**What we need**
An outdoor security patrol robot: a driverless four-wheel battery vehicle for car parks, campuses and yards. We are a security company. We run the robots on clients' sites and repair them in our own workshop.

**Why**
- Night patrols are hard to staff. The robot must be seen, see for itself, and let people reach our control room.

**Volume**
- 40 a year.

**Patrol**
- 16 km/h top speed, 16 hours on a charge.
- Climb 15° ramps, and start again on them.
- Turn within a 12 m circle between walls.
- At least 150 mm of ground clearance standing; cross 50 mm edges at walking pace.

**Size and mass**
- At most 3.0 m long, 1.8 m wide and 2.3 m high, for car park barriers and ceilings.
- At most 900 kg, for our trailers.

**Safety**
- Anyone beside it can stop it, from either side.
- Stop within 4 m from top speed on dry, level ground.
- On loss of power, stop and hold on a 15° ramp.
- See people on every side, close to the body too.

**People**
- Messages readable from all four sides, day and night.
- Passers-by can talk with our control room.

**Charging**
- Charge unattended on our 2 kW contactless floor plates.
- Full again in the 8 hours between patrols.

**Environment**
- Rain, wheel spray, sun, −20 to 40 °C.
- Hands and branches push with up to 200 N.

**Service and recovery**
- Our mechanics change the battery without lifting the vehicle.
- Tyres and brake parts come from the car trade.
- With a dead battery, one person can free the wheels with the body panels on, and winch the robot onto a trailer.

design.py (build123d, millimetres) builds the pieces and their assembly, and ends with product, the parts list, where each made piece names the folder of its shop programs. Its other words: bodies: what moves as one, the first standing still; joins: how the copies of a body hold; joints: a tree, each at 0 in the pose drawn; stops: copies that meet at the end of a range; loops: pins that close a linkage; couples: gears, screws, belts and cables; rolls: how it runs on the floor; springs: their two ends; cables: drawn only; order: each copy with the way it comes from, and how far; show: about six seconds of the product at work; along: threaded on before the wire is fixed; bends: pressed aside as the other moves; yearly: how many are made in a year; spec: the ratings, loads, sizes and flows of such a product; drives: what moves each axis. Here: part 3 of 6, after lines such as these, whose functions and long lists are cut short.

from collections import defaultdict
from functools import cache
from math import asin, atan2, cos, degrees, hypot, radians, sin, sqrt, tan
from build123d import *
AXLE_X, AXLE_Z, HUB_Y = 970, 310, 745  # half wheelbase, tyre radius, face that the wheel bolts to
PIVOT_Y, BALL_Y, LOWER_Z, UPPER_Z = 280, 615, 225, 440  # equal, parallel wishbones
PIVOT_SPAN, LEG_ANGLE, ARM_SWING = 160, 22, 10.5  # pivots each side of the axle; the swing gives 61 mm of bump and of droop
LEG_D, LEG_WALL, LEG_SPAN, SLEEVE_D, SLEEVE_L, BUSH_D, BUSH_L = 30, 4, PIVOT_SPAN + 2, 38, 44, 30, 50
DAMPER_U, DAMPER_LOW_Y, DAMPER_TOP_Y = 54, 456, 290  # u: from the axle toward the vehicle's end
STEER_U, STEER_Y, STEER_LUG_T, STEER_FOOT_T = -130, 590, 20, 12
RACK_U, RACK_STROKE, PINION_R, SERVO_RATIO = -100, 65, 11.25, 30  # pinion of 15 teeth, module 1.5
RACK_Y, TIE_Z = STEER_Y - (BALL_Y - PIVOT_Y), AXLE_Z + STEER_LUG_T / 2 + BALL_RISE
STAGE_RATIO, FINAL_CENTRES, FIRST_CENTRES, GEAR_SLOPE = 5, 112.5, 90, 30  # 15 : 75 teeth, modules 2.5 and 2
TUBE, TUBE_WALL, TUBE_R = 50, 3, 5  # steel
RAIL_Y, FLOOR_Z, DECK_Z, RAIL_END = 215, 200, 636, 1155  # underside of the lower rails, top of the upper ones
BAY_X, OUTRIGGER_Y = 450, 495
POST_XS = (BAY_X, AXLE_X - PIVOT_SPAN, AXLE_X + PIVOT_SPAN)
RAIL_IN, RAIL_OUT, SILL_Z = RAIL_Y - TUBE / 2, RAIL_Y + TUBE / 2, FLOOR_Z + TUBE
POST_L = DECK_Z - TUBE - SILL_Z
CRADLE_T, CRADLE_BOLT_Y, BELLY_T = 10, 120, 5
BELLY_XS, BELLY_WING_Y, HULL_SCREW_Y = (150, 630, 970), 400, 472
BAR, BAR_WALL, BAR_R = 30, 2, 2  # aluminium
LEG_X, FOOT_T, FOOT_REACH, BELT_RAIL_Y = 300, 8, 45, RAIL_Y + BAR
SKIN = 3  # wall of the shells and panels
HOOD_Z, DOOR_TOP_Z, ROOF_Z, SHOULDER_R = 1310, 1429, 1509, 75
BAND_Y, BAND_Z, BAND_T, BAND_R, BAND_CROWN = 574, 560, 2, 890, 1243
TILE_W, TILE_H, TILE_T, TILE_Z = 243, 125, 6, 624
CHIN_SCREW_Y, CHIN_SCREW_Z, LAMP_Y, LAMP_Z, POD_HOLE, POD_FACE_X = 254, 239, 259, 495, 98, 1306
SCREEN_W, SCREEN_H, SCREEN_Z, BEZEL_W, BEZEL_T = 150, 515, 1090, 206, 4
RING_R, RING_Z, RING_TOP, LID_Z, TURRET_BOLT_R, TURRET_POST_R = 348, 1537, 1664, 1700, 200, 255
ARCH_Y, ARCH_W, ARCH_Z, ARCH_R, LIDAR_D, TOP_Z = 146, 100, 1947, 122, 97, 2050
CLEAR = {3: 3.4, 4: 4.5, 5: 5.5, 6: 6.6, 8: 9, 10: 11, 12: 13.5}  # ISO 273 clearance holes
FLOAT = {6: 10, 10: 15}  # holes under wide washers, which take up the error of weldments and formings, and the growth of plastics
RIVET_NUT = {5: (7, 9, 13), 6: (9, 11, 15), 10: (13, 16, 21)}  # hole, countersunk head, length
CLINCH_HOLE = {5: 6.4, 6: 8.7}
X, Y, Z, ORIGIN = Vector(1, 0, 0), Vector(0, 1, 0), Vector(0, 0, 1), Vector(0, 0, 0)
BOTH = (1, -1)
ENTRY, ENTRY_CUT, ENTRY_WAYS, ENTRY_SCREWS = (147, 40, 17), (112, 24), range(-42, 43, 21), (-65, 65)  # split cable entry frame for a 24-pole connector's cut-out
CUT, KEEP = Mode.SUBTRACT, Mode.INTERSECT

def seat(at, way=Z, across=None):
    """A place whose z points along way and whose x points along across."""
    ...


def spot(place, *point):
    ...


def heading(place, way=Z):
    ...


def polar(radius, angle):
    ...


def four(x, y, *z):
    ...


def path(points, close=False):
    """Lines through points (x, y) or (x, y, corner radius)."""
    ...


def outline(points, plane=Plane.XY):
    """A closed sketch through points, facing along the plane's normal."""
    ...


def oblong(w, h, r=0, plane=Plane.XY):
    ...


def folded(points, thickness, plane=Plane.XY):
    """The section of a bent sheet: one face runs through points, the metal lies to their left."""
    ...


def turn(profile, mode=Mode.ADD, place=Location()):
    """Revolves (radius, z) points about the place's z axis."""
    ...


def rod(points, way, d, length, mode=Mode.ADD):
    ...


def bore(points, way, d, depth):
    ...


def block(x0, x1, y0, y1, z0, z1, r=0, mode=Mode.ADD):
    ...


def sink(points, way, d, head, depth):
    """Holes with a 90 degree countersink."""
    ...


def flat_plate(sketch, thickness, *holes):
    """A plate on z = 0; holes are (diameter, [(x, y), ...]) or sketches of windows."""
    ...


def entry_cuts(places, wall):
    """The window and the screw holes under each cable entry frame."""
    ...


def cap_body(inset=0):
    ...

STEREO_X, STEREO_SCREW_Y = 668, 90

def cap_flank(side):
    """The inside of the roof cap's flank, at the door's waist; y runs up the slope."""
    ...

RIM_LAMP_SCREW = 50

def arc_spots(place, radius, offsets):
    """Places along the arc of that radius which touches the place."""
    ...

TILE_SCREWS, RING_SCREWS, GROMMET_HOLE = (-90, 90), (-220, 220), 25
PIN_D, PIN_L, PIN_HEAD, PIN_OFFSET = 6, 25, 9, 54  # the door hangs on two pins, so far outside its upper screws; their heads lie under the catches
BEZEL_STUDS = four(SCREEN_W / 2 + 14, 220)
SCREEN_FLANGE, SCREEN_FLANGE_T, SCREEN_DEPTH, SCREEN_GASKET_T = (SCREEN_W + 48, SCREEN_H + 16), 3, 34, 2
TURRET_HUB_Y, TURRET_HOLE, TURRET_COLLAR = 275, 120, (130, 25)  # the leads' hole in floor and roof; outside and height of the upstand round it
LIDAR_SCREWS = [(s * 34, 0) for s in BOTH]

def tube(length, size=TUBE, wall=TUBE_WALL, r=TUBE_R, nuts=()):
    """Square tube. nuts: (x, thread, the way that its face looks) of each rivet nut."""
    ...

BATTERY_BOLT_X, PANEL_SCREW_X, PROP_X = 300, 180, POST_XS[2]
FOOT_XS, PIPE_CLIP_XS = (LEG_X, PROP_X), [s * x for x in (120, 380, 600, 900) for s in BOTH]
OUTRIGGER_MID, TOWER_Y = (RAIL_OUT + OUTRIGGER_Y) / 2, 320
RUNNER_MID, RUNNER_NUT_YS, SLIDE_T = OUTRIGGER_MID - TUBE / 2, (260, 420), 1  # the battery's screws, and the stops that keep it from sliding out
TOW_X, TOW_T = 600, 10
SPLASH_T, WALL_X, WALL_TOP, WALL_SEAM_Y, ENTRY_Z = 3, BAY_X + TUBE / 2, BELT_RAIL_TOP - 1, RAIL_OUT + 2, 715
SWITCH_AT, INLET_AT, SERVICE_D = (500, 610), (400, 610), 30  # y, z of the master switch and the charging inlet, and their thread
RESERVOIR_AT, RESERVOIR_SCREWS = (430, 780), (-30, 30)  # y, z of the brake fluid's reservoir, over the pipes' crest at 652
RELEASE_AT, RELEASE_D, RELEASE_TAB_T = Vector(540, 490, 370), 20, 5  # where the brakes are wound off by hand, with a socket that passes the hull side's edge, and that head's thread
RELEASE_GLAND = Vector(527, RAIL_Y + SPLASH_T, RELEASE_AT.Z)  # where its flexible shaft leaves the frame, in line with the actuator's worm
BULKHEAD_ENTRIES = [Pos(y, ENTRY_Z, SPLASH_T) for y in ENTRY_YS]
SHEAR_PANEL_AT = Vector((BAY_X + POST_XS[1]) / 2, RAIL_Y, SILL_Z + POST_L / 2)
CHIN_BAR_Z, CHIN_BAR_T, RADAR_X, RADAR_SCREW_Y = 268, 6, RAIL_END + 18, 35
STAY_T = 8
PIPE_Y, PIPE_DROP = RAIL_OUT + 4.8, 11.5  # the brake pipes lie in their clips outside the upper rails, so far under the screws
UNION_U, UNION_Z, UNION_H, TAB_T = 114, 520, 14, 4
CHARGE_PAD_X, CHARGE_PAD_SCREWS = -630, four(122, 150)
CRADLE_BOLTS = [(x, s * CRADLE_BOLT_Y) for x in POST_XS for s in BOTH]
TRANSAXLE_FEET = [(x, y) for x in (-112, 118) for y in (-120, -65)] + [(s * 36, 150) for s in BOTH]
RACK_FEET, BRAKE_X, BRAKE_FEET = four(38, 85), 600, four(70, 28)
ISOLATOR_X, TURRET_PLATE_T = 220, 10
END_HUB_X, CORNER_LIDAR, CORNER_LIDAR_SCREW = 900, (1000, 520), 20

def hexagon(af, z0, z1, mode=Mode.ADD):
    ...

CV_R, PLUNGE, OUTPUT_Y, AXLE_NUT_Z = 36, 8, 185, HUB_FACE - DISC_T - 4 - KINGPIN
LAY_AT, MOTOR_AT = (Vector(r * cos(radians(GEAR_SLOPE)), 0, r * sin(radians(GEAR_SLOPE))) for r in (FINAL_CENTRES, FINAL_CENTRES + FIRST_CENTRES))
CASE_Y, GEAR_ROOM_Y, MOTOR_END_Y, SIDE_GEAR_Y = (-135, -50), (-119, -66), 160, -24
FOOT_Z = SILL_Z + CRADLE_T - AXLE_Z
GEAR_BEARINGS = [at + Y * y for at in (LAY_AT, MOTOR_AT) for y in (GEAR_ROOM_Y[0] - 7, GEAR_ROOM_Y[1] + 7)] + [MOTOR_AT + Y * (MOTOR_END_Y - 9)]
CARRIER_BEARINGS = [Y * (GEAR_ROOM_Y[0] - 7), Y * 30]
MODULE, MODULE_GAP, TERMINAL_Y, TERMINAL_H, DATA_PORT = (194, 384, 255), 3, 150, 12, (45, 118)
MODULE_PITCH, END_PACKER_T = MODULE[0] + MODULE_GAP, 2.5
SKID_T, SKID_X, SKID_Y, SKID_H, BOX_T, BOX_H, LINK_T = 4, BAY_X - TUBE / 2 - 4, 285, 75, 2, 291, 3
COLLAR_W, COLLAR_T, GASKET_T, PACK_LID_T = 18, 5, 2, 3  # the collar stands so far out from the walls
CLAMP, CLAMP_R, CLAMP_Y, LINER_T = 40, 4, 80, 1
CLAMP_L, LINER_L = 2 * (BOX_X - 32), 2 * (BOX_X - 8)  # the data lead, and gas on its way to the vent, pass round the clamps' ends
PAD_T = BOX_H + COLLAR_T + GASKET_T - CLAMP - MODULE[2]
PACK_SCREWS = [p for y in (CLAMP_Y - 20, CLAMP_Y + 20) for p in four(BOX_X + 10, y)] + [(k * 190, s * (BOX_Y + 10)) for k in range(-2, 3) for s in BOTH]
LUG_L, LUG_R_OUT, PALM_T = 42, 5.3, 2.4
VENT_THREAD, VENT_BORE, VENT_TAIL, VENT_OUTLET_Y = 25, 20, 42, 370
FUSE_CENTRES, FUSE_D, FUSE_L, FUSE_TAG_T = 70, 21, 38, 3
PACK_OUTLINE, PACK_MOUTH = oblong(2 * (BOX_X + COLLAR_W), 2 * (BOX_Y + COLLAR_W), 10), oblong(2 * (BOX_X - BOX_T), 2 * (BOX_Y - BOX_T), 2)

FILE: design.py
def make_battery_gasket():
    """3 thick when free."""
    return flat_plate(PACK_OUTLINE, GASKET_T, PACK_MOUTH, (CLEAR[5], PACK_SCREWS))


def make_battery_lid():
    return flat_plate(PACK_OUTLINE, PACK_LID_T, (CLEAR[5], PACK_SCREWS))


def make_battery_clamp():
    """Two are welded under the lid, and hold all four modules down."""
    return tube(CLAMP_L, CLAMP, BOX_T, CLAMP_R)


def make_battery_pad():
    """Under a clamp; 4 thick when free, and squeezed by a quarter."""
    return flat_plate(oblong(CLAMP_L, CLAMP - 8), PAD_T)


def make_lid_liner():
    """Insulates the lid over a row of terminals."""
    return flat_plate(oblong(LINER_L, 80, 4), LINER_T)


def packer(thickness):
    """A stiff frame, whose window lets the module's side swell."""
    return flat_plate(oblong(MODULE[1] - 40, MODULE[2], 20), thickness, oblong(MODULE[1] - 110, MODULE[2] - 70, 20))


def make_module_packer():
    """Stuck on a module before it is lowered; it sets the pitch of the links. The row of four is 6 shorter than the box."""
    return packer(MODULE_GAP)


def make_end_packer():
    """Slid down the slot that is left at an end wall, once the modules are in; cut from the sheet of 1 to 3 that leaves 0.5 of play."""
    return packer(END_PACKER_T)


def make_battery_module():
    """Its minus terminal is at +y, beside the data ports; its plus terminal, with a collar, is at -y."""
    with BuildPart() as module:
        block(-MODULE[0] / 2, MODULE[0] / 2, -MODULE[1] / 2, MODULE[1] / 2, 0, MODULE[2], 8)
        for x in (-55, 55):  # two sunk handles
            block(x - 30, x + 30, -55, 55, MODULE[2] - 40, MODULE[2], 10, CUT)
            rod([(x, -55, MODULE[2] - 8)], Y, 14, 110)
        rod([(0, s * TERMINAL_Y, MODULE[2]) for s in BOTH], Z, 26, TERMINAL_H)
        rod([(0, -TERMINAL_Y, MODULE[2])], Z, 36, 3)
        rod([(s * DATA_PORT[0], DATA_PORT[1], MODULE[2]) for s in BOTH], Z, 14, 4)
        bore([(0, s * TERMINAL_Y, MODULE[2] + TERMINAL_H) for s in BOTH], -Z, 8, 16)
    return module.part


def copper_link(centres):
    return flat_plate(oblong(centres + 28, 28, 8), LINK_T, (CLEAR[8], [(s * centres / 2, 0) for s in BOTH]))


def make_battery_link():
    return copper_link(MODULE_PITCH)


def make_fuse_link():
    """From a terminal to a tag of the pack's fuse."""
    return copper_link((MODULE_PITCH - FUSE_CENTRES) / 2)


def make_pack_fuse():
    """Its two tags lie on z = 0."""
    with BuildPart() as fuse:
        extrude(oblong(FUSE_CENTRES + 20, 18, 3), FUSE_TAG_T)
        rod([(-FUSE_L / 2, 0, FUSE_TAG_T / 2)], X, FUSE_D, FUSE_L)
        bore([(s * FUSE_CENTRES / 2, 0) for s in BOTH], Z, CLEAR[8], FUSE_TAG_T)
    return fuse.part


def make_cable_lug():
    with BuildPart() as lug:
        block(-8, 22, -8, 8, 0, PALM_T, 7)
        rod([(18, 0, LUG_R_OUT)], X, 2 * LUG_R_OUT - 0.2, LUG_L - 18)
        bore([ORIGIN], Z, 8.4, PALM_T)
        bore([(LUG_L, 0, LUG_R_OUT)], -X, 8.2, 18)
    return lug.part


SOCKET_L, SOCKET_THREAD_L = 22, 10


def panel_socket(d):
    """A sealed socket whose thread goes through a wall."""
    with BuildPart() as piece:
        hexagon(d + 4, 0, 4)
        turn([(0, -SOCKET_THREAD_L), (d / 2, -SOCKET_THREAD_L), (d / 2, 4), (d / 2 - 1, 4), (d / 2 - 1, SOCKET_L, 1), (0, SOCKET_L)])
    return piece.part


def hose_tail():
    """Its thread goes through a wall, and its beaded tail takes a 25 mm hose."""
    r = VENT_THREAD / 2
    with BuildPart() as piece:
        hexagon(VENT_THREAD + 4, 0, 12)
        turn([(0, -SOCKET_THREAD_L), (r, -SOCKET_THREAD_L), (r, VENT_TAIL - 6), (r + 0.8, VENT_TAIL - 5), (r - 0.8, VENT_TAIL), (0, VENT_TAIL)])
        bore([Z * -SOCKET_THREAD_L], Z, VENT_BORE, SOCKET_THREAD_L + VENT_TAIL)
    return piece.part


def make_pack_vent():
    """Its membrane breathes, and keeps out water; at 5 kPa it lifts off and frees the whole bore.
    A venting cell's 10 l/s then add 2 kPa, so the lid sees 2.2 kN, or 120 N a screw."""
    with BuildPart() as vent:
        add(hose_tail())
        rod([Z * 6], Z, VENT_BORE, 0.5)
    return vent.part


SWITCH_DEPTH, SWITCH_NECK, SWITCH_STUD = 50, 14, 16


def make_master_switch():
    """z = 0 is the back of its wall."""
    with BuildPart() as switch:
        turn([(0, 14 - SWITCH_DEPTH), (32, 14 - SWITCH_DEPTH, 3), (32, 0), (SERVICE_D / 2, 0), (SERVICE_D / 2, SWITCH_NECK), (0, SWITCH_NECK)])
        rod([(s * SWITCH_STUD, 0, -SWITCH_DEPTH) for s in BOTH], Z, 18, 14)
        turn([(0, -16.1), (9.1, -16.1), (9.1, -9.9), (6.05, -9.9), (6.05, SWITCH_NECK), (0, SWITCH_NECK)], CUT)
    return switch.part


def make_terminal_boot():
    """Pushed over a stud of the master switch and the lug on it; z = 0 is the switch's back."""
    with BuildPart() as boot:
        turn([(8.9, 0), (11, 0), (11, 26), (7.5, 34), (7.5, 46), (5.5, 46), (5.5, 33), (8.9, 25)])
    return boot.part


def make_master_key():
    """It passes the switch's hole and nut, and takes a padlock when off."""
    with BuildPart() as key:
        turn([(0, -16), (9, -16), (9, -10), (6, -10), (6, SWITCH_NECK + 1), (14, SWITCH_NECK + 1), (14, SWITCH_NECK + 7), (0, SWITCH_NECK + 7)])
        block(-4, 4, -14, 14, SWITCH_NECK + 7, SWITCH_NECK + 36, 3)
        bore([(-4, 0, SWITCH_NECK + 26)], X, 8, 8)
    return key.part


# ================================================================ electrical units: length, width, height, screw, place on their panel
POWER_UNITS = {"Motor controller": (200, 150, 70, 5, (-95, 100)), "Main contactor": (60, 60, 70, 5, (55, 145)), "Fuse box": (120, 90, 40, 5, (152, 140)),
               "Charger": (180, 110, 70, 5, (110, 25)), "Converter 24 V": (180, 110, 50, 5, (-105, -110)), "Converter 12 V": (160, 90, 45, 5, (110, -120)),
               "Battery monitor": (90, 50, 40, 5, (-155, -15)), "Steering fuse": (90, 50, 40, 5, (-50, -15))}
COMPUTER_UNITS = {"Autonomy computer": (230, 190, 80, 4, (-110, 130)), "Video computer": (190, 150, 70, 4, (125, 150)), "Ethernet switch": (180, 100, 40, 4, (150, 0)),
                  "Inertial unit": (90, 50, 30, 4, (-15, -10)), "Cellular router": (130, 90, 40, 4, (-160, -30)), "Vehicle controller": (150, 110, 40, 4, (-160, -160)),
                  "Audio amplifier": (120, 70, 40, 4, (165, -105)), "LED controller": (120, 70, 30, 4, (165, -190)), "Fuse block": (180, 64, 30, 4, (8, -84))}
UNITS = {**POWER_UNITS, **COMPUTER_UNITS, "End hub": (240, 140, 40, 4, (END_HUB_X, 0)), "Turret hub": (210, 80, 40, 4, (0, TURRET_HUB_Y))}
PANEL_T, SOCKET_H, ISOLATOR_H, CLIP_T = 5, 10, 20, 1.8
COMPUTER_BOX = (260, 280, 170)  # half length, half width, height
BOX_ENTRY_YS, BOX_ENTRY_Z, LID_DROP, FILTER_T = (-150, 0, 150), 125, 22, 6
BOX_ENTRIES = {s: [seat((s * COMPUTER_BOX[0], y, BOX_ENTRY_Z), X * s, Y) for y in BOX_ENTRY_YS] for s in BOTH}
FAN_T, BOX_FANS, BOX_FAN_SCREWS = 25, [(s * 100, 70) for s in BOTH], four(52.5, 52.5)  # x, z; fans 120 x 120
BOARD, BOARD_AT, BOARD_HOLES, STANDOFF_H = (160, 130, 1.6), (10, -190), [(x, s * 60) for x in (-75, 0, 75) for s in BOTH], 10
BOARD_PLUGS = {"supply": (-58, 55), "traction": (-17, 55), "contactor": (19, 55), "steering": (39, 55), "service brake": (57, 55),
               "controller": (-52, -55), "left stop": (-20, -55), "right stop": (20, -55), "parking brake": (53, -55)}


def unit_screws(name):
    length, width = UNITS[name][:2]
    corners = four(length / 2 - 10, width / 2 - 10)
    return corners if length * width > 25000 else [corners[0], corners[3]]


def unit_sockets(name):
    """The sockets or studs on top of a unit: one row, or two on a low one without fins."""
    length, width, height = UNITS[name][:3]
    count, rows = length // 30, BOTH if height <= 40 and width > 60 else (1,)
    return [Vector((k - (count - 1) / 2) * 26, s * (14 - width / 2), height + SOCKET_H) for s in rows for k in range(count)]


def cased_unit(name):
    length, width, height, screw, _ = UNITS[name]
    with BuildPart() as unit:
        block(-length / 2, length / 2, -width / 2, width / 2, 0, height, 5)
        if height > 40 and length > 100:
            with Locations((0, 16, height)), GridLocations(12, 1, length // 12 - 1, 1):
                Box(7, width - 30, 24, mode=CUT)  # cooling fins
        rod([at - Z * SOCKET_H for at in unit_sockets(name)], Z, 18, SOCKET_H)
        bore(unit_screws(name), Z, screw, 12)
    return unit.part


def panel_holes(units):
    return [(x + unit[4][0], y + unit[4][1]) for name, unit in units.items() for x, y in unit_screws(name)]

def make_power_panel():
    return flat_plate(oblong(430, 2 * RAIL_OUT, 10), PANEL_T, (CLEAR[6], four(PANEL_SCREW_X, RAIL_Y)), (CLEAR[5], panel_holes(POWER_UNITS)))


def make_computer_box():
    half_x, half_y, height = COMPUTER_BOX
    with BuildPart() as box:
        for plane, half, width in ((Plane.XZ, half_x, half_y - 5), (Plane.YZ, half_y, half_x - 5)):
            extrude(folded([(-half, height), (-half, 0, 4), (half, 0, 4), (half, height)], BOX_T, plane), width, both=True)
        bore(four(ISOLATOR_X, BELT_RAIL_Y), Z, CLEAR[6], BOX_T)
        bore(panel_holes(COMPUTER_UNITS), Z, CLEAR[4], BOX_T)
        bore([(BOARD_AT[0] + x, BOARD_AT[1] + y) for x, y in BOARD_HOLES], Z, 4.2, BOX_T)
        entry_cuts(BOX_ENTRIES[1] + BOX_ENTRIES[-1], BOX_T)
        bore([(s * ISOLATOR_X, -half_y, height - LID_DROP) for s in BOTH], Y, CLINCH_HOLE[5], 2 * half_y)
        for x, z in BOX_FANS:
            bore([(x + dx, half_y, z + dz) for dx, dz in BOX_FAN_SCREWS], -Y, CLEAR[4], BOX_T)
            with Locations((x, 0, z)), GridLocations(10, 1, 10, 1):
                Box(6, 2 * half_y, 96, mode=CUT)  # air comes in on the left, through filters, and leaves on the right
    return box.part


def make_computer_lid():
    """Lies on z = 0, with a flange down the left and right sides and a drip edge over each end."""
    edge = COMPUTER_BOX[1] + BOX_T
    with BuildPart() as lid:
        extrude(folded([(edge, -LID_DROP - 10), (edge, BOX_T + 2, 4), (-edge, BOX_T + 2, 4), (-edge, -LID_DROP - 10)], BOX_T, Plane.YZ), COMPUTER_BOX[0] + 12, both=True)
        bore([(s * ISOLATOR_X, -edge, -LID_DROP) for s in BOTH], Y, CLEAR[5], 2 * edge)
    return lid.part


def make_safety_board():
    return flat_plate(oblong(*BOARD[:2]), BOARD[2], (3.2, BOARD_HOLES))


def make_isolator():
    with BuildPart() as isolator:
        rod([ORIGIN], Z, 20, ISOLATOR_H)
        rod([Z * -18], Z, 6, ISOLATOR_H + 2 * 18)
    return isolator.part


def cable_gland(d):
    with BuildPart() as gland:
        hexagon(d + 4, 0, 5)
        turn([(0, -10), (d / 2, -10), (d / 2, 5), (d / 2 + 1.5, 5), (d / 2 + 1.5, 22, 4), (0, 22)])
        bore([Z * -10], Z, d - 4, 32)
    return gland.part


def make_breather():
    with BuildPart() as breather:
        hexagon(19, 0, 4)
        turn([(0, -10), (8, -10), (8, 4), (9, 4), (9, 9, 2), (0, 9)])
        bore([Z * -10], Z, 10, 16)
    return breather.part


def make_cable_entry():
    """It splits along its ways, so leads are laid in with their plugs on."""
    # the rubber inserts that close on each lead, or blank a free way, aren't drawn
    with BuildPart() as entry:
        extrude(oblong(*ENTRY[:2], 6), ENTRY[2])
        bore([(x, 0) for x in ENTRY_WAYS], Z, 14, ENTRY[2])
        bore([(x, 0) for x in ENTRY_SCREWS], Z, 5, 13)
    return entry.part


def make_grommet():
    with BuildPart() as grommet:
        r = GROMMET_HOLE / 2
        turn([(r - 3, 2), (r + 3, 2, 1), (r + 3, 0), (r, 0), (r, -BAND_T - 0.2), (r + 3, -BAND_T - 0.2), (r + 3, -BAND_T - 2, 1), (r - 3, -BAND_T - 2)])
    return grommet.part


CLIP_D, CLIP_W, CLIP_WIDE, CLIP_BAND, CLIP_LINER, CLIP_BEND, CLIP_END, CLIP_RUN, CLIP_ARC = 5, 12, 14.4, 0.8, 1.5, 1.5, 17.5, 3.62, 272  # P-clip 5 x 12


def make_pipe_clip():
    """Its lower leg lies on z = 0, the pipe runs along y above the origin, the screw is at +x."""
    r, b = CLIP_D / 2 + CLIP_LINER + CLIP_BAND / 2, CLIP_BEND + CLIP_BAND / 2
    axis, upper = r + CLIP_BAND / 2, CLIP_T - CLIP_BAND / 2
    fall = degrees(asin((axis - upper - b) / (r + b)))
    bend_x = (r + b) * cos(radians(fall))
    with BuildPart() as band:
        with BuildLine(Plane.XZ) as middle:
            Line((CLIP_END, CLIP_BAND / 2), (0, CLIP_BAND / 2))
            CenterArc((0, axis), r, -90, -270 - fall)
            CenterArc((bend_x, upper + b), b, 180 - fall, 90 + fall)
            Line((bend_x, upper), (CLIP_END, upper))
        with BuildSketch(Plane((CLIP_END, 0, CLIP_BAND / 2), Y, -X)):
            Rectangle(CLIP_W, CLIP_BAND)
        sweep(path=middle.line)
        bore([X * PIPE_DROP], Z, 5.3, 5)
        fillet(band.edges().filter_by(Axis.Z).group_by(Axis.X)[-1], 0.4 * CLIP_W)
    return band.part


def make_pipe_clip_liner():
    with BuildPart() as liner:
        with BuildSketch(Plane.YZ) as channel:
            with Locations((0, CLIP_LINER / 2)):
                Rectangle(CLIP_WIDE, 2 * CLIP_BAND + CLIP_LINER)
            with Locations((0, CLIP_BAND / 2)):
                Rectangle(CLIP_W + 0.1, CLIP_BAND + 0.1, mode=CUT)
            with Locations((0, -0.5)):
                Rectangle(CLIP_W - 4, 1.2, mode=CUT)
        extrude(amount=CLIP_RUN)
        revolve(channel.sketch, Axis((0, 0, CLIP_D / 2 + CLIP_LINER + CLIP_BAND), Y), CLIP_ARC)
        split(bisect_by=Plane.XY)
    return liner.part


def make_hose_union():
    with BuildPart() as union:
        hexagon(14, 0, UNION_H)
        rod([Z * -UNION_H], Z, 10, UNION_H)
        bore([Z * -UNION_H], Z, 3.3, 2 * UNION_H)
    return union.part


def cable_tie(inside):
    with BuildPart() as tie:
        extrude(Face(inside.offset_2d(1.3)), 4.8, Z)
        block(-4, 3, 15.2, 20, -1.5, 6.3)
        extrude(Face(inside), 4.8, Z, mode=CUT)
    return tie.part


def make_leg_tie():
    """Round a roof leg and the three leads on its -y face."""
    half = BAR / 2
    return cable_tie(path([(half, half, 2), (-half, half, 2), (-half, -half - 0.6, 2), (-7, -half - 10.2, 4), (12, -half - 6, 2), (half, -half - 0.6, 2)], close=True))


def make_feed_tie():
    """Round a roof leg and the turret's feed on its -y face."""
    half = BAR / 2
    return cable_tie(path([(half, half, 2), (-half, half, 2), (-half, -half - 0.6, 2), (0, -half - 10.6, 4.6), (half, -half - 0.6, 2)], close=True))


def make_arm_tie():
    """Round a wishbone's leg and the sensor's lead on its -y side."""
    a, b, peak = polar(LEG_D / 2, -49), polar(LEG_D / 2, 229), (0, -LEG_D / 2 / sin(radians(49)))
    return cable_tie(Wire([Edge.make_three_point_arc(a, (0, LEG_D / 2), b), Edge.make_line(b, peak), Edge.make_line(peak, a)]))


def make_charge_pad():
    with BuildPart() as pad:
        block(-110, 110, -135, 135, -BELLY_T - 15, 0, 20)  # coil and ferrite stand under the belly plate, which is then their shield
        block(-135, 135, -162, 162, 0, 28, 12)
        bore(CHARGE_PAD_SCREWS, Z, 5, 12)
    return pad.part


def make_radar():
    with BuildPart() as radar:
        block(-13, 13, -55, 55, 0, 85, 5)
        bore([(0, s * RADAR_SCREW_Y) for s in BOTH], Z, 5, 12)
    return radar.part


# ================================================================ lamps, displays and sensors: z points outward
def curved_tile(radius, width, height, screws):
    """A flexible LED module, bent about an axis along y."""
    half = degrees(width / 2 / radius)
    section = outline([(-height / 2, radius + 0.15), (height / 2, radius + 0.15), (height / 2, radius + TILE_T), (-height / 2, radius + TILE_T)], Plane.YZ)
    with BuildPart() as tile:
        revolve(Pos(0, 0, -radius) * Rot(0, -half, 0) * section, Axis((0, 0, -radius), Y), 2 * half)
        for place in arc_spots(Location(), radius, screws):
            bore([place.position], heading(place), 4, TILE_T - 0.8)
    return tile.part


def make_display_tile():
    return curved_tile(BAND_R, TILE_W, TILE_H, TILE_SCREWS)


def make_ring_display():
    return curved_tile(RING_R, 530, RING_TOP - RING_Z - 4, RING_SCREWS)


def strip_lamp(length, height, depth):
    with BuildPart() as lamp:
        extrude(oblong(length, height, height * 0.4), depth)
        chamfer(lamp.edges().group_by(Axis.Z)[-1], 2)
        bore([(s * RIM_LAMP_SCREW, 0) for s in BOTH], Z, 4, 7)
    return lamp.part


def make_marker_lamp():
    with BuildPart() as lamp:
        add(strip_lamp(172, 24, 9))
        with Locations(Z * 9), GridLocations(10, 1, 15, 1):
            Box(1.5, 16, 1.6, mode=CUT)  # flutes of its lens
    return lamp.part


def make_headlamp():
    with BuildPart() as lamp:
        add(strip_lamp(160, 46, 13))
        extrude(oblong(136, 26, 10, Plane.XY.offset(9)), 4, mode=CUT)
    return lamp.part


def make_headlamp_lens():
    with BuildPart() as lens:
        extrude(oblong(136, 26, 10), 3)
        rod([(k * 19, 0, 3) for k in range(-3, 4)], Z, 14, 1)  # an optic over each LED
    return lens.part


def make_shoulder_lamp():
    """A flexible strip whose back follows the shoulder."""
    with BuildPart() as lamp:
        extrude(oblong(630, 22, 10, Plane.XY.offset(-2)), 6)
        bore([(-400, 0, -SHOULDER_R)], X, 2 * SHOULDER_R + 0.2, 800)
    return lamp.part


POD_D, POD_L, POD_FLOOR, POD_PORT_Z, POD_EDGE_R = POD_HOLE - 0.3, POD_FACE_X - RAIL_END - STAY_T, 8, 28, 6
POD_STEM, POD_CONE, POD_BORES = 40, (42, 70), ((70, 40), (60, 60), (30, POD_L - POD_FLOOR))  # bores: diameter and depth


def make_lamp_pod():
    # a turned pod that is bonded into the chin, since formed sheet can't be drawn over so steep a boss
    with BuildPart() as pod:
        turn([(0, 0), (POD_STEM / 2, 0), (POD_STEM / 2, POD_CONE[0]), (POD_D / 2, POD_CONE[1]), (POD_D / 2, POD_L, POD_EDGE_R), (0, POD_L)])
        for d, depth in (*POD_BORES, (FLOAT[6], POD_L)):
            bore([Z * POD_L], -Z, d, depth)
        sink([Z * POD_L], -Z, POD_BORES[0][0], POD_BORES[0][0] + 1, 1)
        bore([Z * POD_PORT_Z], X, 10, POD_STEM)
    return pod.part


LAMP_RING_Z = -8


def make_spot_lamp():
    with BuildPart() as lamp:
        turn([(0, -40), (33.9, -40), (34.9, -39), (34.9, LAMP_RING_Z - 2), (32.6, LAMP_RING_Z - 2), (32.6, LAMP_RING_Z + 2), (34.9, LAMP_RING_Z + 2), (34.9, 1), (33, 3), (25, 3), (24, -2), (0, -2)])
        bore([(*polar(29, 30 * k), 3) for k in range(12)], -Z, 4, 1.5)  # the ring of dimples in its bezel
    return lamp.part


def make_lamp_ring():
    """Squeezed by 20 % between the lamp and its pod, it seals the lamp and holds it."""
    with BuildPart() as o_ring:
        Torus(34, 1.5)
    return o_ring.part


def make_spot_lens():
    with BuildPart() as lens:
        turn([(0, -2), (24, -2), (22, 4, 18), (0, 7)])
    return lens.part


STEREO_POCKET, STEREO_LENS_Y, STEREO_LENS_Z = (26, 160, 36), 64, 23


def make_stereo_housing():
    """x points to the vehicle's end."""
    with BuildPart() as housing:
        extrude(outline([(-126, 0), (126, 0), (104, 44, 10), (-104, 44, 10)], Plane.YZ), 20, both=True)
        extrude(outline([(-20, -130), (8, -130), (20, -98, 10), (20, 98, 10), (8, 130), (-20, 130)]), 50, mode=KEEP)
        block(-STEREO_POCKET[0] / 2, STEREO_POCKET[0] / 2, -STEREO_POCKET[1] / 2, STEREO_POCKET[1] / 2, 0, STEREO_POCKET[2], mode=CUT)
        extrude(oblong(2 * STEREO_LENS_Y + 36, 28, 9, Plane((20, 0, STEREO_LENS_Z), Y, X)), -2, mode=CUT)
        sink([(18, s * STEREO_LENS_Y, STEREO_LENS_Z) for s in BOTH], -X, 15, 21, 6)
        bore([(0, s * STEREO_SCREW_Y) for s in BOTH], Z, 3.4, 16)
    return housing.part


def make_stereo_camera():
    x, y, z = (v - 0.4 for v in STEREO_POCKET)
    with BuildPart() as camera:
        block(-x / 2, x / 2, -y / 2, y / 2, 0, z, 3)
        bore([(x / 2, s * STEREO_LENS_Y, STEREO_LENS_Z) for s in BOTH], -X, 10, 2)
    return camera.part


def make_corner_lidar():
    """Hangs under the deck."""
    with BuildPart() as lidar:
        block(-38, 38, -32, 32, 0, 44, 10)
        turn([(0, 44), (31, 44), (31, 50), (24, 58), (16, 74, 14), (0, 74)])
        bore([(s * CORNER_LIDAR_SCREW, 0) for s in BOTH], Z, 4, 10)
    return lidar.part


LIDAR_H = TOP_Z - ARCH_Z


def make_top_lidar_base():
    with BuildPart() as base:
        turn([(0, 0), (LIDAR_D / 2 + 2, 0), (LIDAR_D / 2 + 2, 8), (LIDAR_D / 2, 10), (LIDAR_D / 2, 26), (0, 26)])
        bore(LIDAR_SCREWS, Z, 5, 12)
    return base.part


def make_top_lidar_window():
    with BuildPart() as window:
        rod([Z * 26], Z, LIDAR_D - 3, LIDAR_H - 35)
    return window.part


def make_top_lidar_cap():
    with BuildPart() as cap:
        turn([(0, LIDAR_H - 9), (LIDAR_D / 2, LIDAR_H - 9), (LIDAR_D / 2, LIDAR_H, 4), (0, LIDAR_H)])
    return cap.part


def make_antenna():
    with BuildPart() as antenna:
        turn([(0, -16), (8, -16), (8, 0), (76, 0), (76, 14, 8), (50, 52, 50), (0, 58)])
    return antenna.part


def make_roof_antenna():
    with BuildPart() as antenna:
        turn([(0, -16), (8, -16), (8, 0), (25, 0), (24, 16, 4), (0, 16)])
    return antenna.part


def make_dome_camera():
    with BuildPart() as camera:
        turn([(0, -45), (32, -45), (32, 0), (41, 0), (40, 8), (33, 10), (0, 10)])
        with Locations((0, 0, 4)):
            Sphere(31)
        bore([Z * 31], Z, 18, 6)
    return camera.part


def thin_nut(d, af, height):
    with BuildPart() as nut:
        hexagon(af, 0, height)
        bore([ORIGIN], Z, d, height)
    return nut.part


def make_side_screen():
    """z = 0 is its glass, and the face of its flange."""
    with BuildPart() as screen:
        extrude(oblong(*SCREEN_FLANGE, 6), -SCREEN_FLANGE_T)
        extrude(oblong(SCREEN_W + 2, SCREEN_H + 2, 4), -SCREEN_DEPTH)
        bore(BEZEL_STUDS, -Z, CLEAR[4], SCREEN_FLANGE_T)
    return screen.part


def make_stop_button():
    with BuildPart() as button:
        rod([Z * -24], Z, 22, 24)
        extrude(oblong(104, 44, 12), 16)
        fillet(button.edges().group_by(Axis.Z)[-1], 5)
    return button.part


def make_stop_contacts():
    with BuildPart() as contacts:
        block(-20, 20, -16, 16, 0, 48, 4)
        bore([ORIGIN], Z, 22, 22)
    return contacts.part


CATCH_H, CATCH_X, CATCH_LEAN = 13, 410, 24


def make_door_catch():
    """The door is lifted by these; a finger goes into the hollow of the side that faces the door's edge."""
    with BuildPart() as catch:
        extrude(outline([(-48, 0), (48, 0), (44, CATCH_H, 4), (-44, CATCH_H, 4)], Plane.YZ), 14, both=True)
        block(4, 24, -36, 36, 2, CATCH_H - 3, 5, CUT)
    return catch.part


def make_door_pin():
    """Its countersunk head is shut in between door and catch; its knurl is drawn plain and 0.08 over."""
    r, knurl = PIN_D / 2, PIN_D / 2 + 0.04
    with BuildPart() as pin:
        turn([(0, 0), (PIN_HEAD / 2, 0), (knurl, PIN_HEAD / 2 - knurl), (knurl, SKIN), (r, SKIN + 0.5), (r, PIN_L - 4), (1.5, PIN_L), (0, PIN_L)])
    return pin.part


DUCT_H, DUCT_BACK, DUCT_AT, DUCT_SCREWS = 36, 11, (45, 78), [(s * 25, s * 25) for s in BOTH]
DUCT_MOUTH = ((2, 17), (130, 17), (102, 124), (-40, 124))  # along and up the roof cap's flank


def louvre_duct(side):
    """Bonded over the back of a whole louvre, whose lowest slot its floor drains to; it carries a fan or a speaker."""
    def sections(wall, front, back):
        mouth = [(-side * (x + wall * i), y + wall * j) for (x, y), (i, j) in zip(DUCT_MOUTH, ((1, 1), (-1, 1), (-1, -1), (1, -1)))]
        end = [(-side * (DUCT_AT[0] + (wall - 35) * i), DUCT_AT[1] + (wall - 35) * j) for i, j in ((1, 1), (-1, 1), (-1, -1), (1, -1))]
        return [outline(mouth, Plane.XY.offset(front)), outline(end, Plane.XY.offset(back))]

    with BuildPart() as duct:
        loft(sections(0, 1, -DUCT_H), ruled=True)
        loft(sections(2.5, 2, DUCT_BACK - DUCT_H), ruled=True, mode=CUT)
        add(cap_flank(side).inverse() * cap_body(SKIN), mode=KEEP)
        bore([(-side * DUCT_AT[0], DUCT_AT[1], -DUCT_H)], Z, 57, DUCT_BACK + 1)
        bore([(x - side * DUCT_AT[0], DUCT_AT[1] - y, -DUCT_H) for x, y in DUCT_SCREWS], Z, 2.8, DUCT_BACK - 1.5)
    return duct.part


def make_louvre_duct():
    return louvre_duct(1)


def make_speaker_duct():
    return louvre_duct(-1)


def fan_filter(size, duct, holes):
    """A frame that holds a filter mat, which is drawn as a star of four bars."""
    with BuildPart() as frame:
        block(-size / 2, size / 2, -size / 2, size / 2, 0, FILTER_T, 4)
        bore([ORIGIN], Z, duct, FILTER_T)
        with Locations(Z * FILTER_T / 2), PolarLocations(0, 4, angular_range=180):
            Box(duct + 1, 2, 2)
        bore(holes, Z, 4.3, FILTER_T)
    return frame.part


def axial_fan(size, duct, hub, holes):
    with BuildPart() as fan:
        block(-size / 2, size / 2, -size / 2, size / 2, 0, FAN_T, 4)
        bore([ORIGIN], Z, duct, FAN_T)
        rod([Z * 2], Z, hub, FAN_T - 2)
        with Locations((0, 0, 12)), PolarLocations((hub + duct) / 4 - 2, 7):
            Box((duct - hub) / 2, 1.5, 19, rotation=(40, 0, 0))
        block(1 - size / 2, size / 2 - 1, -2, 2, 22, FAN_T)
        bore(holes, Z, 4.3, FAN_T)
    return fan.part


def make_fan():
    return axial_fan(60, 57, 31, DUCT_SCREWS)


def make_box_fan():
    return axial_fan(120, 115.6, 42, BOX_FAN_SCREWS)


def make_speaker():
    with BuildPart() as speaker:
        block(-33, 33, -33, 33, 0, 2, 6)
        turn([(0, 2), (30, 2), (18, 16), (22, 16), (22, 32), (0, 32)])
        turn([(0, 0), (28, 0), (10, 12), (0, 9)], CUT)
        bore(DUCT_SCREWS, Z, 4.3, 2)
    return speaker.part


# ================================================================ standard parts: a screw bears on z = 0 and points to -z
SOCKET_HEADS = {3: 5.5, 4: 7, 5: 8.5, 6: 10, 8: 13, 10: 16, 12: 18, 14: 21}
BUTTON_HEADS = {4: (7.6, 2.2), 5: (9.5, 2.75), 6: (10.5, 3.3)}


def screw(kind, d, length):
    with BuildPart() as piece:
        shank = [(0, -length), (d / 2 - min(0.12 * d, 0.6), -length), (d / 2, -length + min(0.12 * d, 0.6))]
        if kind == "Cap screw":
            r = SOCKET_HEADS[d] / 2
            turn([*shank, (d / 2, 0), (r, 0), (r, 0.9 * d), (r - 0.1 * d, d), (0, d)])
            hexagon(0.8 * d, 0.45 * d, d, CUT)
        elif kind in ("Button screw", "Security screw"):
            head, high = BUTTON_HEADS[d]
            turn([*shank, (d / 2, 0), (head / 2, 0), (head / 2, 0.15 * high), (0.4 * head, 0.62 * high), (0.24 * head, high), (0, high)])
            hexagon(0.6 * d, 0.3 * high, high, CUT)
            if kind == "Security screw":
                rod([ORIGIN], Z, 0.25 * d, 0.9 * high)
        elif kind == "Countersunk screw":
            turn([*shank, (d / 2, -0.62 * d), (1.12 * d, 0), (0, 0)])
            hexagon(0.6 * d, -0.45 * d, 0, CUT)
        elif kind == "Hex bolt":
            turn([*shank, (d / 2, 0), (0, 0)])
            hexagon(1.5 * d, 0, 0.625 * d)
        else:
            turn([(0, -length), (0.1 * d, -length), (d / 2, 0.8 * d - length), (d / 2, 0), (0.95 * d, 0), (0.95 * d, 0.45 * d), (0.6 * d, 0.8 * d), (0, 0.8 * d)])
    return piece.part


def rivet_nut(d):
    hole, head, length = RIVET_NUT[d]
    with BuildPart() as nut:
        turn([(d / 2, 0), (head / 2 - 0.05, 0), (hole / 2, (hole - head) / 2 + 0.02), (hole / 2, -length), (d / 2, -length)])
    return nut.part


def clinch_nut(d):
    outer, height = {5: (8.7, 2), 6: (11, 4)}[d]
    with BuildPart() as nut:
        turn([(d / 2, -0.9), (CLINCH_HOLE[d] / 2, -0.9), (CLINCH_HOLE[d] / 2, 0), (outer / 2, 0), (outer / 2, height), (d / 2, height)])
    return nut.part


def nyloc_nut(d):
    af, metal, height = {4: (7, 3.2, 5), 6: (10, 5.2, 7), 8: (13, 6.8, 9.2), 12: (18, 10.8, 14.4)}[d]
    with BuildPart() as nut:
        hexagon(af, 0, metal)
        turn([(0, metal), (0.47 * af, metal), (0.4 * af, height), (0, height)])
        bore([ORIGIN], Z, d, height)
    return nut.part


WASHER_T, WASHER_10_T, WIDE_10_T = 1.6, 2, 2.5  # the wide ones are hardened: bridging a float hole under a full preload they bear 400 MPa, and yield at 800
HARD_WASHERS = {10: (20, 10.5, WASHER_10_T), 12: (24, 13, 2.5)}  # ISO 7089: outside, bore, thickness


def washer(outer, inner=6.4, thickness=WASHER_T):
    with BuildPart() as piece:
        rod([ORIGIN], Z, outer, thickness)
        bore([ORIGIN], Z, inner, thickness)
    return piece.part


STUD_L = 20


def make_stud():
    with BuildPart() as stud:
        rod([ORIGIN], Z, 4, STUD_L)
    return stud.part


def make_standoff():
    with BuildPart() as standoff:
        turn([(1.5, 0), (2.1, 0), (2.1, STANDOFF_H), (1.5, STANDOFF_H)])
    return standoff.part


# ================================================================ where every copy stands, and how it goes in
PLACES, BODIES, JOINS, FASTENERS = defaultdict(list), defaultdict(list), [], {}
JOINTS, LOOPS, STOPS, SPRINGS, BENDS, COUPLES, WHEELS = [], [], [], [], [], [], []
ENDS = {"front": Location(), "rear": Rot(0, 0, 180)}
SIDES = (Location(), Rot(0, 0, 180))  # left, right


def listed(vector):
    return [round(v, 3) + 0 for v in Vector(vector)]


def put(piece, place, body="chassis"):
    PLACES[piece].append(place)
    BODIES[body].append(f"{piece}-{len(PLACES[piece])}")
    return BODIES[body][-1]


def put_all(piece, places, body="chassis"):
    return [put(piece, place, body) for place in places]


def join(how, copies, *others):
    JOINS.extend([a, b, how] for a in ([copies] if isinstance(copies, str) else copies) for b in others)


def step(copies, way=None, travel=80):
    copies = [copies] if isinstance(copies, str) else list(copies)
    return {"put": copies} if way is None else {"put": copies, "from": listed(Vector(way).normalized()), "travel": travel}


def by_way(copies, *moves):
    """Several straight moves, from the place outward."""
    return {"put": [copies] if isinstance(copies, str) else list(copies), "path": [listed(move) for move in moves]}


def bench(name, steps, way, travel=None):
    """Builds a group aside, then puts it in along one way, or along several moves."""
    last = step("@" + name, way, travel) if travel else by_way("@" + name, *way)
    return [{"group": name, "steps": steps}, last]


def screws(kind, d, length, points, way, body="chassis"):
    """Screws whose heads bear at points and face along way."""
    # those without a locking nut carry a nylon patch to DIN 267-28, which isn't drawn
    name = f"{kind} {'M' * isinstance(d, int)}{d}x{length}"
    FASTENERS[name] = (kind, d, length)
    return step(put_all(name, [seat(p, way) for p in points], body), way, length + 15)


def washered(length, points, way):
    """M6 screws on wide washers, where they bear on plastics or float in their holes."""
    return [step(put_all("Wide washer M6", [seat(p, way) for p in points]), way, 20), screws("Button screw", 6, length, [Vector(p) + way * WASHER_T for p in points], way)]


def floating_bolts(points):
    """M10 screws on wide washers, from above."""
    return [step(put_all("Wide washer M10", [Pos(p) for p in points]), Z, 20), screws("Cap screw", 10, 25, [Vector(p) + Z * WIDE_10_T for p in points], Z)]


def hard_washered(d, length, points, way, body):
    """Class 8.8 screws whose heads would sink into the aluminium knuckle: their washers bear with 130 MPa."""
    return [step(put_all(f"Hard washer M{d}", [seat(p, way) for p in points], body), way, 20),
            screws("Cap screw", d, length, [p + way * HARD_WASHERS[d][2] for p in points], way, body)]


def rivet_nuts(d, host, points, way=Z):
    nuts = put_all(f"Rivet nut M{d}", [seat(p, way) for p in points])
    join("crimp", nuts, host)
    return nuts


def clinch_nuts(d, host, points, way):
    nuts = put_all(f"Clinch nut M{d}", [seat(p, way) for p in points])
    join("press", nuts, host)  # they are self-clinching: the sheet flows into an undercut of the shank
    return step(nuts, way, 12)


def through_wall(piece, d, points, way, wall):
    """Glands or sockets on the outside of a wall, then their nuts on the inside."""
    return [step(put_all(piece, [seat(p, way) for p in points]), way, 20),
            step(put_all(f"Gland nut M{d}", [seat(Vector(p) - way * wall, -way) for p in points]), -way, 12)]


def entries(places, wall):
    """Cable entry frames, screwed on from behind their wall."""
    way = heading(places[0])
    return [step(put_all("Cable entry", places), way, 30), screws("Button screw", 5, 12, [spot(at, x, 0, -wall) for at in places for x in ENTRY_SCREWS], -way)]


def lying(at, along, up=Z):
    return seat(at, up, along)


def joint(name, kind, on, moves, at, axis, **more):
    JOINTS.append({"name": name, "type": kind, "on": on, "moves": moves, "at": listed(at), "axis": listed(axis), **more})


def loop(a, b, at, axis=None):
    LOOPS.append({"between": [a, b], "at": listed(at), **({"type": "ball", "axis": [0, 0, 1]} if axis is None else {"axis": listed(axis)})})


class Corner:
    """One wheel's corner; u points to the vehicle's end, y outward."""

    def __init__(self, sx, sy):
        self.sx, self.sy = sx, sy
        self.name = f"{'front' if sx > 0 else 'rear'} {'left' if sy > 0 else 'right'}"
        self.end, self.out = X * sx, Y * sy
        self.leg = self.out * cos(radians(LEG_ANGLE)) + self.end * sin(radians(LEG_ANGLE))  # along the leg that is nearer the vehicle's middle

    def at(self, u, y, z):
        return Vector(self.sx * (AXLE_X + u), self.sy * y, z)

    def flat(self, u, y, z, thickness):
        """For a plate that is drawn in u and y, and lies on z."""
        up = self.sx * self.sy
        return seat(self.at(u, y, z + thickness * (up < 0)), Z * up, self.end)

    def tie_spots(self):
        return [self.at(-LEG_SPAN, PIVOT_Y, UPPER_Z) + self.leg * run for run in (90, 150)]

    def body(self, part):
        return f"{self.name} {part}"


CORNERS = [Corner(sx, sy) for sx in BOTH for sy in BOTH]

def lower_frame():
    """MIG welded in a jig."""
    low, high = FLOOR_Z + TUBE / 2, DECK_Z - TUBE / 2
    rails = {s: put("Lower rail", Pos(0, s * RAIL_Y, low)) for s in BOTH}
    uppers = {s: put("Upper rail", lying((0, s * RAIL_Y, high), X * s)) for s in BOTH}
    crosses = [put("Cross member", lying((s * BATTERY_BOLT_X, 0, low), Y)) for s in BOTH]
    sills = {s: put("Sill", Pos(0, s * (OUTRIGGER_Y - TUBE / 2), low)) for s in BOTH}
    bearers = {s * x: put("Cradle bearer", lying((s * x, 0, low), Y)) for s in BOTH for x in POST_XS}
    top_crosses = {s * x: put("Cross member", lying((s * x, 0, high), Y)) for s in BOTH for x in (BAY_X, PROP_X)}
    towers = {s: put("Damper tower", lying((s * (AXLE_X + DAMPER_U), 0, DECK_Z + TUBE / 2), Y)) for s in BOTH}
    join("weld", [*crosses, *bearers.values()], *rails.values())
    join("weld", [*top_crosses.values(), *towers.values()], *uppers.values())
    bulkhead_seats = {s: seat(X * s * WALL_X, X * s, Y * s) for s in BOTH}
    bulkheads = {s: put("Bulkhead", place) for s, place in bulkhead_seats.items()}
    posts, outriggers, runners, bay_walls, nuts, under = {}, [], {}, [], [], []
    fittings = [step(bulkheads[s], X * s) for s in BOTH]
    for c in CORNERS:
        for x in POST_XS:
            posts[c.name, x] = put("Frame post", lying((c.sx * x, c.sy * RAIL_Y, SILL_Z + POST_L / 2), Z, X))
            join("weld", posts[c.name, x], rails[c.sy], uppers[c.sy])
        outriggers.append(put("Outrigger", lying((c.sx * BAY_X, c.sy * OUTRIGGER_MID, low), c.out)))
        join("weld", outriggers[-1], rails[c.sy], sills[c.sy])
        under += rivet_nuts(6, outriggers[-1], [(c.sx * BAY_X, c.sy * y, FLOOR_Z) for y in (BELLY_WING_Y, HULL_SCREW_Y)], -Z)
        under += rivet_nuts(6, rails[c.sy], [(c.sx * x, c.sy * RAIL_Y, FLOOR_Z) for x in BELLY_XS], -Z)
        runners[c.sx, c.sy] = runner = put("Battery runner", lying((c.sx * BATTERY_BOLT_X, c.sy * RUNNER_MID, low), c.out))
        join("weld", runner, rails[c.sy], sills[c.sy])
        nuts += rivet_nuts(10, runner, [(c.sx * BATTERY_BOLT_X, c.sy * y, SILL_Z) for y in RUNNER_NUT_YS])
        eye = put("Tow eye", c.flat(TOW_X - AXLE_X, RAIL_OUT, low - TOW_T / 2, TOW_T))
        join("weld", eye, rails[c.sy])
        brackets = []
        for u, x in zip((-PIVOT_SPAN, PIVOT_SPAN), POST_XS[1:]):
            for z, host in ((LOWER_Z, rails[c.sy]), (UPPER_Z, posts[c.name, x])):
                brackets.append(put("Pivot bracket", seat(c.at(u, RAIL_OUT, z), c.out)))
                join("weld", brackets[-1], host)
        top = put("Pivot bracket", seat(c.at(DAMPER_U, DAMPER_TOP_Y, DECK_Z), -Z))
        join("weld", top, towers[c.sx])
        face = c.sx * c.sy
        wall = put("Service wall" if c.name == "front left" else "Splash wall", seat((c.sx * (WALL_X + SPLASH_T * (face < 0)), 0, 0), c.end * face, c.out))
        join("weld", wall, outriggers[-1], posts[c.name, BAY_X], bulkheads[c.sx])
        stay = put("Lamp stay", seat((c.sx * RAIL_END, c.sy * LAMP_Y, LAMP_Z), c.end, c.out))
        join("weld", stay, posts[c.name, PROP_X])
        panel = put("Service panel" if c.name == "front left" else "Shear panel", seat(c.at(SHEAR_PANEL_AT.X - AXLE_X, RAIL_Y, SHEAR_PANEL_AT.Z), c.out))
        join("weld", panel, posts[c.name, BAY_X], posts[c.name, POST_XS[1]], rails[c.sy], uppers[c.sy])
        tab = put("Hose tab", c.flat(UNION_U, PIPE_Y, UNION_Z - TAB_T, TAB_T))
        join("weld", tab, posts[c.name, PROP_X])
        fittings += [step(tab, c.out), step(eye, c.out), step(panel, c.out), step(brackets, c.out), step(top, c.out), step(wall, c.out, 420), step(stay, c.end)]
        if c.name == "front left":
            release = put("Release tab", seat(RELEASE_AT - Y * RELEASE_TAB_T, Y))
            join("weld", release, wall)
            fittings.append(step(release, X, 40))
        if c.sx < 0:
            lug = put("Toe lug", c.flat(RACK_U, RACK_Y, AXLE_Z - STEER_LUG_T / 2, STEER_LUG_T))
            join("weld", lug, posts[c.name, POST_XS[1]])
            fittings.append(step(lug, c.out, 120))
    for sx, end in zip(BOTH, ENDS.values()):
        angle = put("Chin bar", end)
        join("weld", angle, *[posts[c.name, PROP_X] for c in CORNERS if c.sx == sx])
        bay_wall = put("Bay wall", seat(X * sx * (BAY_X - TUBE / 2 - BOX_T), X * sx, Y * sx))
        join("weld", bay_wall, bearers[sx * BAY_X], top_crosses[sx * BAY_X], *[posts[c.name, BAY_X] for c in CORNERS if c.sx == sx])
        join("weld", bulkheads[sx], top_crosses[sx * BAY_X])
        fittings.append(step(angle, X * sx))
        bay_walls.append(by_way(bay_wall, -X * sx * 20, Z * 450))
    fittings += [step(nuts, Z, 60), step(under, -Z, 25)]
    for s, cross in zip(BOTH, crosses):
        tape = put("Slide tape", Pos(s * BATTERY_BOLT_X, 0, SILL_Z))
        join("glue", tape, cross, runners[s, 1], runners[s, -1])
        fittings += [step(tape, Z, 20), *entries([bulkhead_seats[s] * at for at in BULKHEAD_ENTRIES], SPLASH_T),
                     step(rivet_nuts(10, uppers[s], [(t * (x - FOOT_REACH), s * RAIL_Y, DECK_Z) for t in BOTH for x in FOOT_XS]), Z, 30),
                     step(rivet_nuts(6, uppers[s], [(t * PANEL_SCREW_X, s * RAIL_Y, DECK_Z) for t in BOTH]), Z, 30)]
        clips = [Vector(x, s * RAIL_OUT, high) for x in PIPE_CLIP_XS]
        fittings += [step(rivet_nuts(5, uppers[s], clips, Y * s), Y * s, 20),
                     step([put(piece, seat(at - Z * PIPE_DROP, Y * s, Z)) for at in clips for piece in ("Pipe clip", "Pipe clip liner")], Y * s, 20),
                     screws("Button screw", 5, 12, [at + Y * s * CLIP_T for at in clips], Y * s)]
    unions = [c.at(UNION_U, PIPE_Y, UNION_Z) for c in CORNERS]
    fittings += [step(put_all("Hose union", [Pos(at) for at in unions]), Z, 25), step(put_all("Union nut", [seat(at - Z * TAB_T, -Z) for at in unions]), -Z, 15)]
    return [step(rails[1]), step([*crosses, *bearers.values()], Z), step(rails[-1], -Y), step(outriggers, Z), step(sills.values(), Z), step(runners.values(), Z),
            step(posts.values(), Z), *bay_walls, step(uppers.values(), Z), step(top_crosses.values(), Z), step(towers.values(), Z), *fittings]


def cradle_bolts(end):
    """From below, through all three bearers."""
    points = [spot(end, *p, SILL_Z - TUBE_WALL) for p in CRADLE_BOLTS]
    return [step(put_all("Washer M10", [seat(p, -Z) for p in points]), -Z, 70), screws("Cap screw", 10, 16, [p - Z * WASHER_10_T for p in points], -Z) | {"travel": 80}]


SWITCH_SEAT, INLET_SEAT, RESERVOIR_SEAT = seat((WALL_X, *SWITCH_AT), X, Y), seat((WALL_X + SPLASH_T, *INLET_AT), X, Y), Pos(WALL_X, *RESERVOIR_AT)


def service_point():
    """The master switch, the wired charging inlet and the brakes' hand release, in the front left wheel arch; the brake fluid's reservoir is behind it."""
    switch = [put("Master switch", SWITCH_SEAT), put("Master key", SWITCH_SEAT, "master key")]
    joint("master switch", "hinge", "chassis", "master key", SWITCH_SEAT.position, X, range=[0, 90], holds_by=switch)
    boots = put_all("Terminal boot", [SWITCH_SEAT * seat((s * SWITCH_STUD, 0, 14 - SWITCH_DEPTH), -Z) for s in BOTH])
    join("press", boots, switch[0])
    gland, nut = through_wall("Cable gland M20", 20, [RELEASE_GLAND], Y, SPLASH_T)
    return [step(switch, -X, 70), step(put(f"Gland nut M{SERVICE_D}", SWITCH_SEAT * Pos(0, 0, SPLASH_T)), X, 50), step(boots, -X, 30),
            *through_wall("Charge inlet", SERVICE_D, [INLET_SEAT.position], X, SPLASH_T),
            by_way(gland["put"], Y * 40, Z * 500), by_way(nut["put"], Y * -100, Z * 500), *through_wall("Release head", RELEASE_D, [RELEASE_AT], Y, RELEASE_TAB_T),
            step(put("Brake reservoir", RESERVOIR_SEAT), -X, 60), screws("Button screw", 6, 12, [spot(RESERVOIR_SEAT, SPLASH_T, y, 0) for y in RESERVOIR_SCREWS], X)]


DRIVE_AT, RACK_AT = Pos(-AXLE_X, 0, AXLE_Z), Pos(AXLE_X + RACK_U, 0, AXLE_Z)
BRAKE_AT = Pos(BRAKE_X, 0, SILL_Z + CRADLE_T)


def drive_module():
    unit = [put(name, DRIVE_AT) for name in ("Transaxle case", "Motor housing", "Motor stator", "Parking brake", "Motor encoder")]
    unit += put_all("Gear bearing", [DRIVE_AT * seat(at, Y) for at in GEAR_BEARINGS]) + put_all("Carrier bearing", [DRIVE_AT * seat(at, Y) for at in CARRIER_BEARINGS])
    for piece, body, at in (("Motor rotor", "motor", MOTOR_AT), ("Layshaft", "layshaft", LAY_AT), ("Differential", "differential", ORIGIN)):
        unit.append(put(piece, DRIVE_AT, body))
        joint(body, "hinge", "chassis", body, spot(DRIVE_AT, *at), Y)
    for side, name in zip(BOTH, ("Left", "Right")):
        body = f"{name.lower()} output"
        unit.append(put(f"{name} output", DRIVE_AT * seat(Y * SIDE_GEAR_Y, Y * side), body))
        joint(body, "hinge", "chassis", body, spot(DRIVE_AT, 0, side * OUTPUT_Y, 0), Y)
        COUPLES.append({"follows": body, "drive": "differential", "ratio": 1, "between": [unit[-1], "Differential-1"], "unit": True})  # in a bend the two outputs differ
    COUPLES.extend([{"follows": "layshaft", "drive": "differential", "ratio": -STAGE_RATIO, "between": ["Layshaft-1", "Differential-1"], "unit": True},
                    {"follows": "motor", "drive": "layshaft", "ratio": -STAGE_RATIO, "between": ["Motor rotor-1", "Layshaft-1"], "unit": True}])
    steps = [step(put("Drive cradle", ENDS["rear"] * Pos(0, 0, SILL_Z))), step(unit, Z),
             screws("Cap screw", 10, 25, [spot(DRIVE_AT, x, y, FOOT_Z - CRADLE_T) for x, y in TRANSAXLE_FEET], -Z)]
    return [*bench("drive module", steps, [Z * 64, X * -780]), *cradle_bolts(ENDS["rear"])]
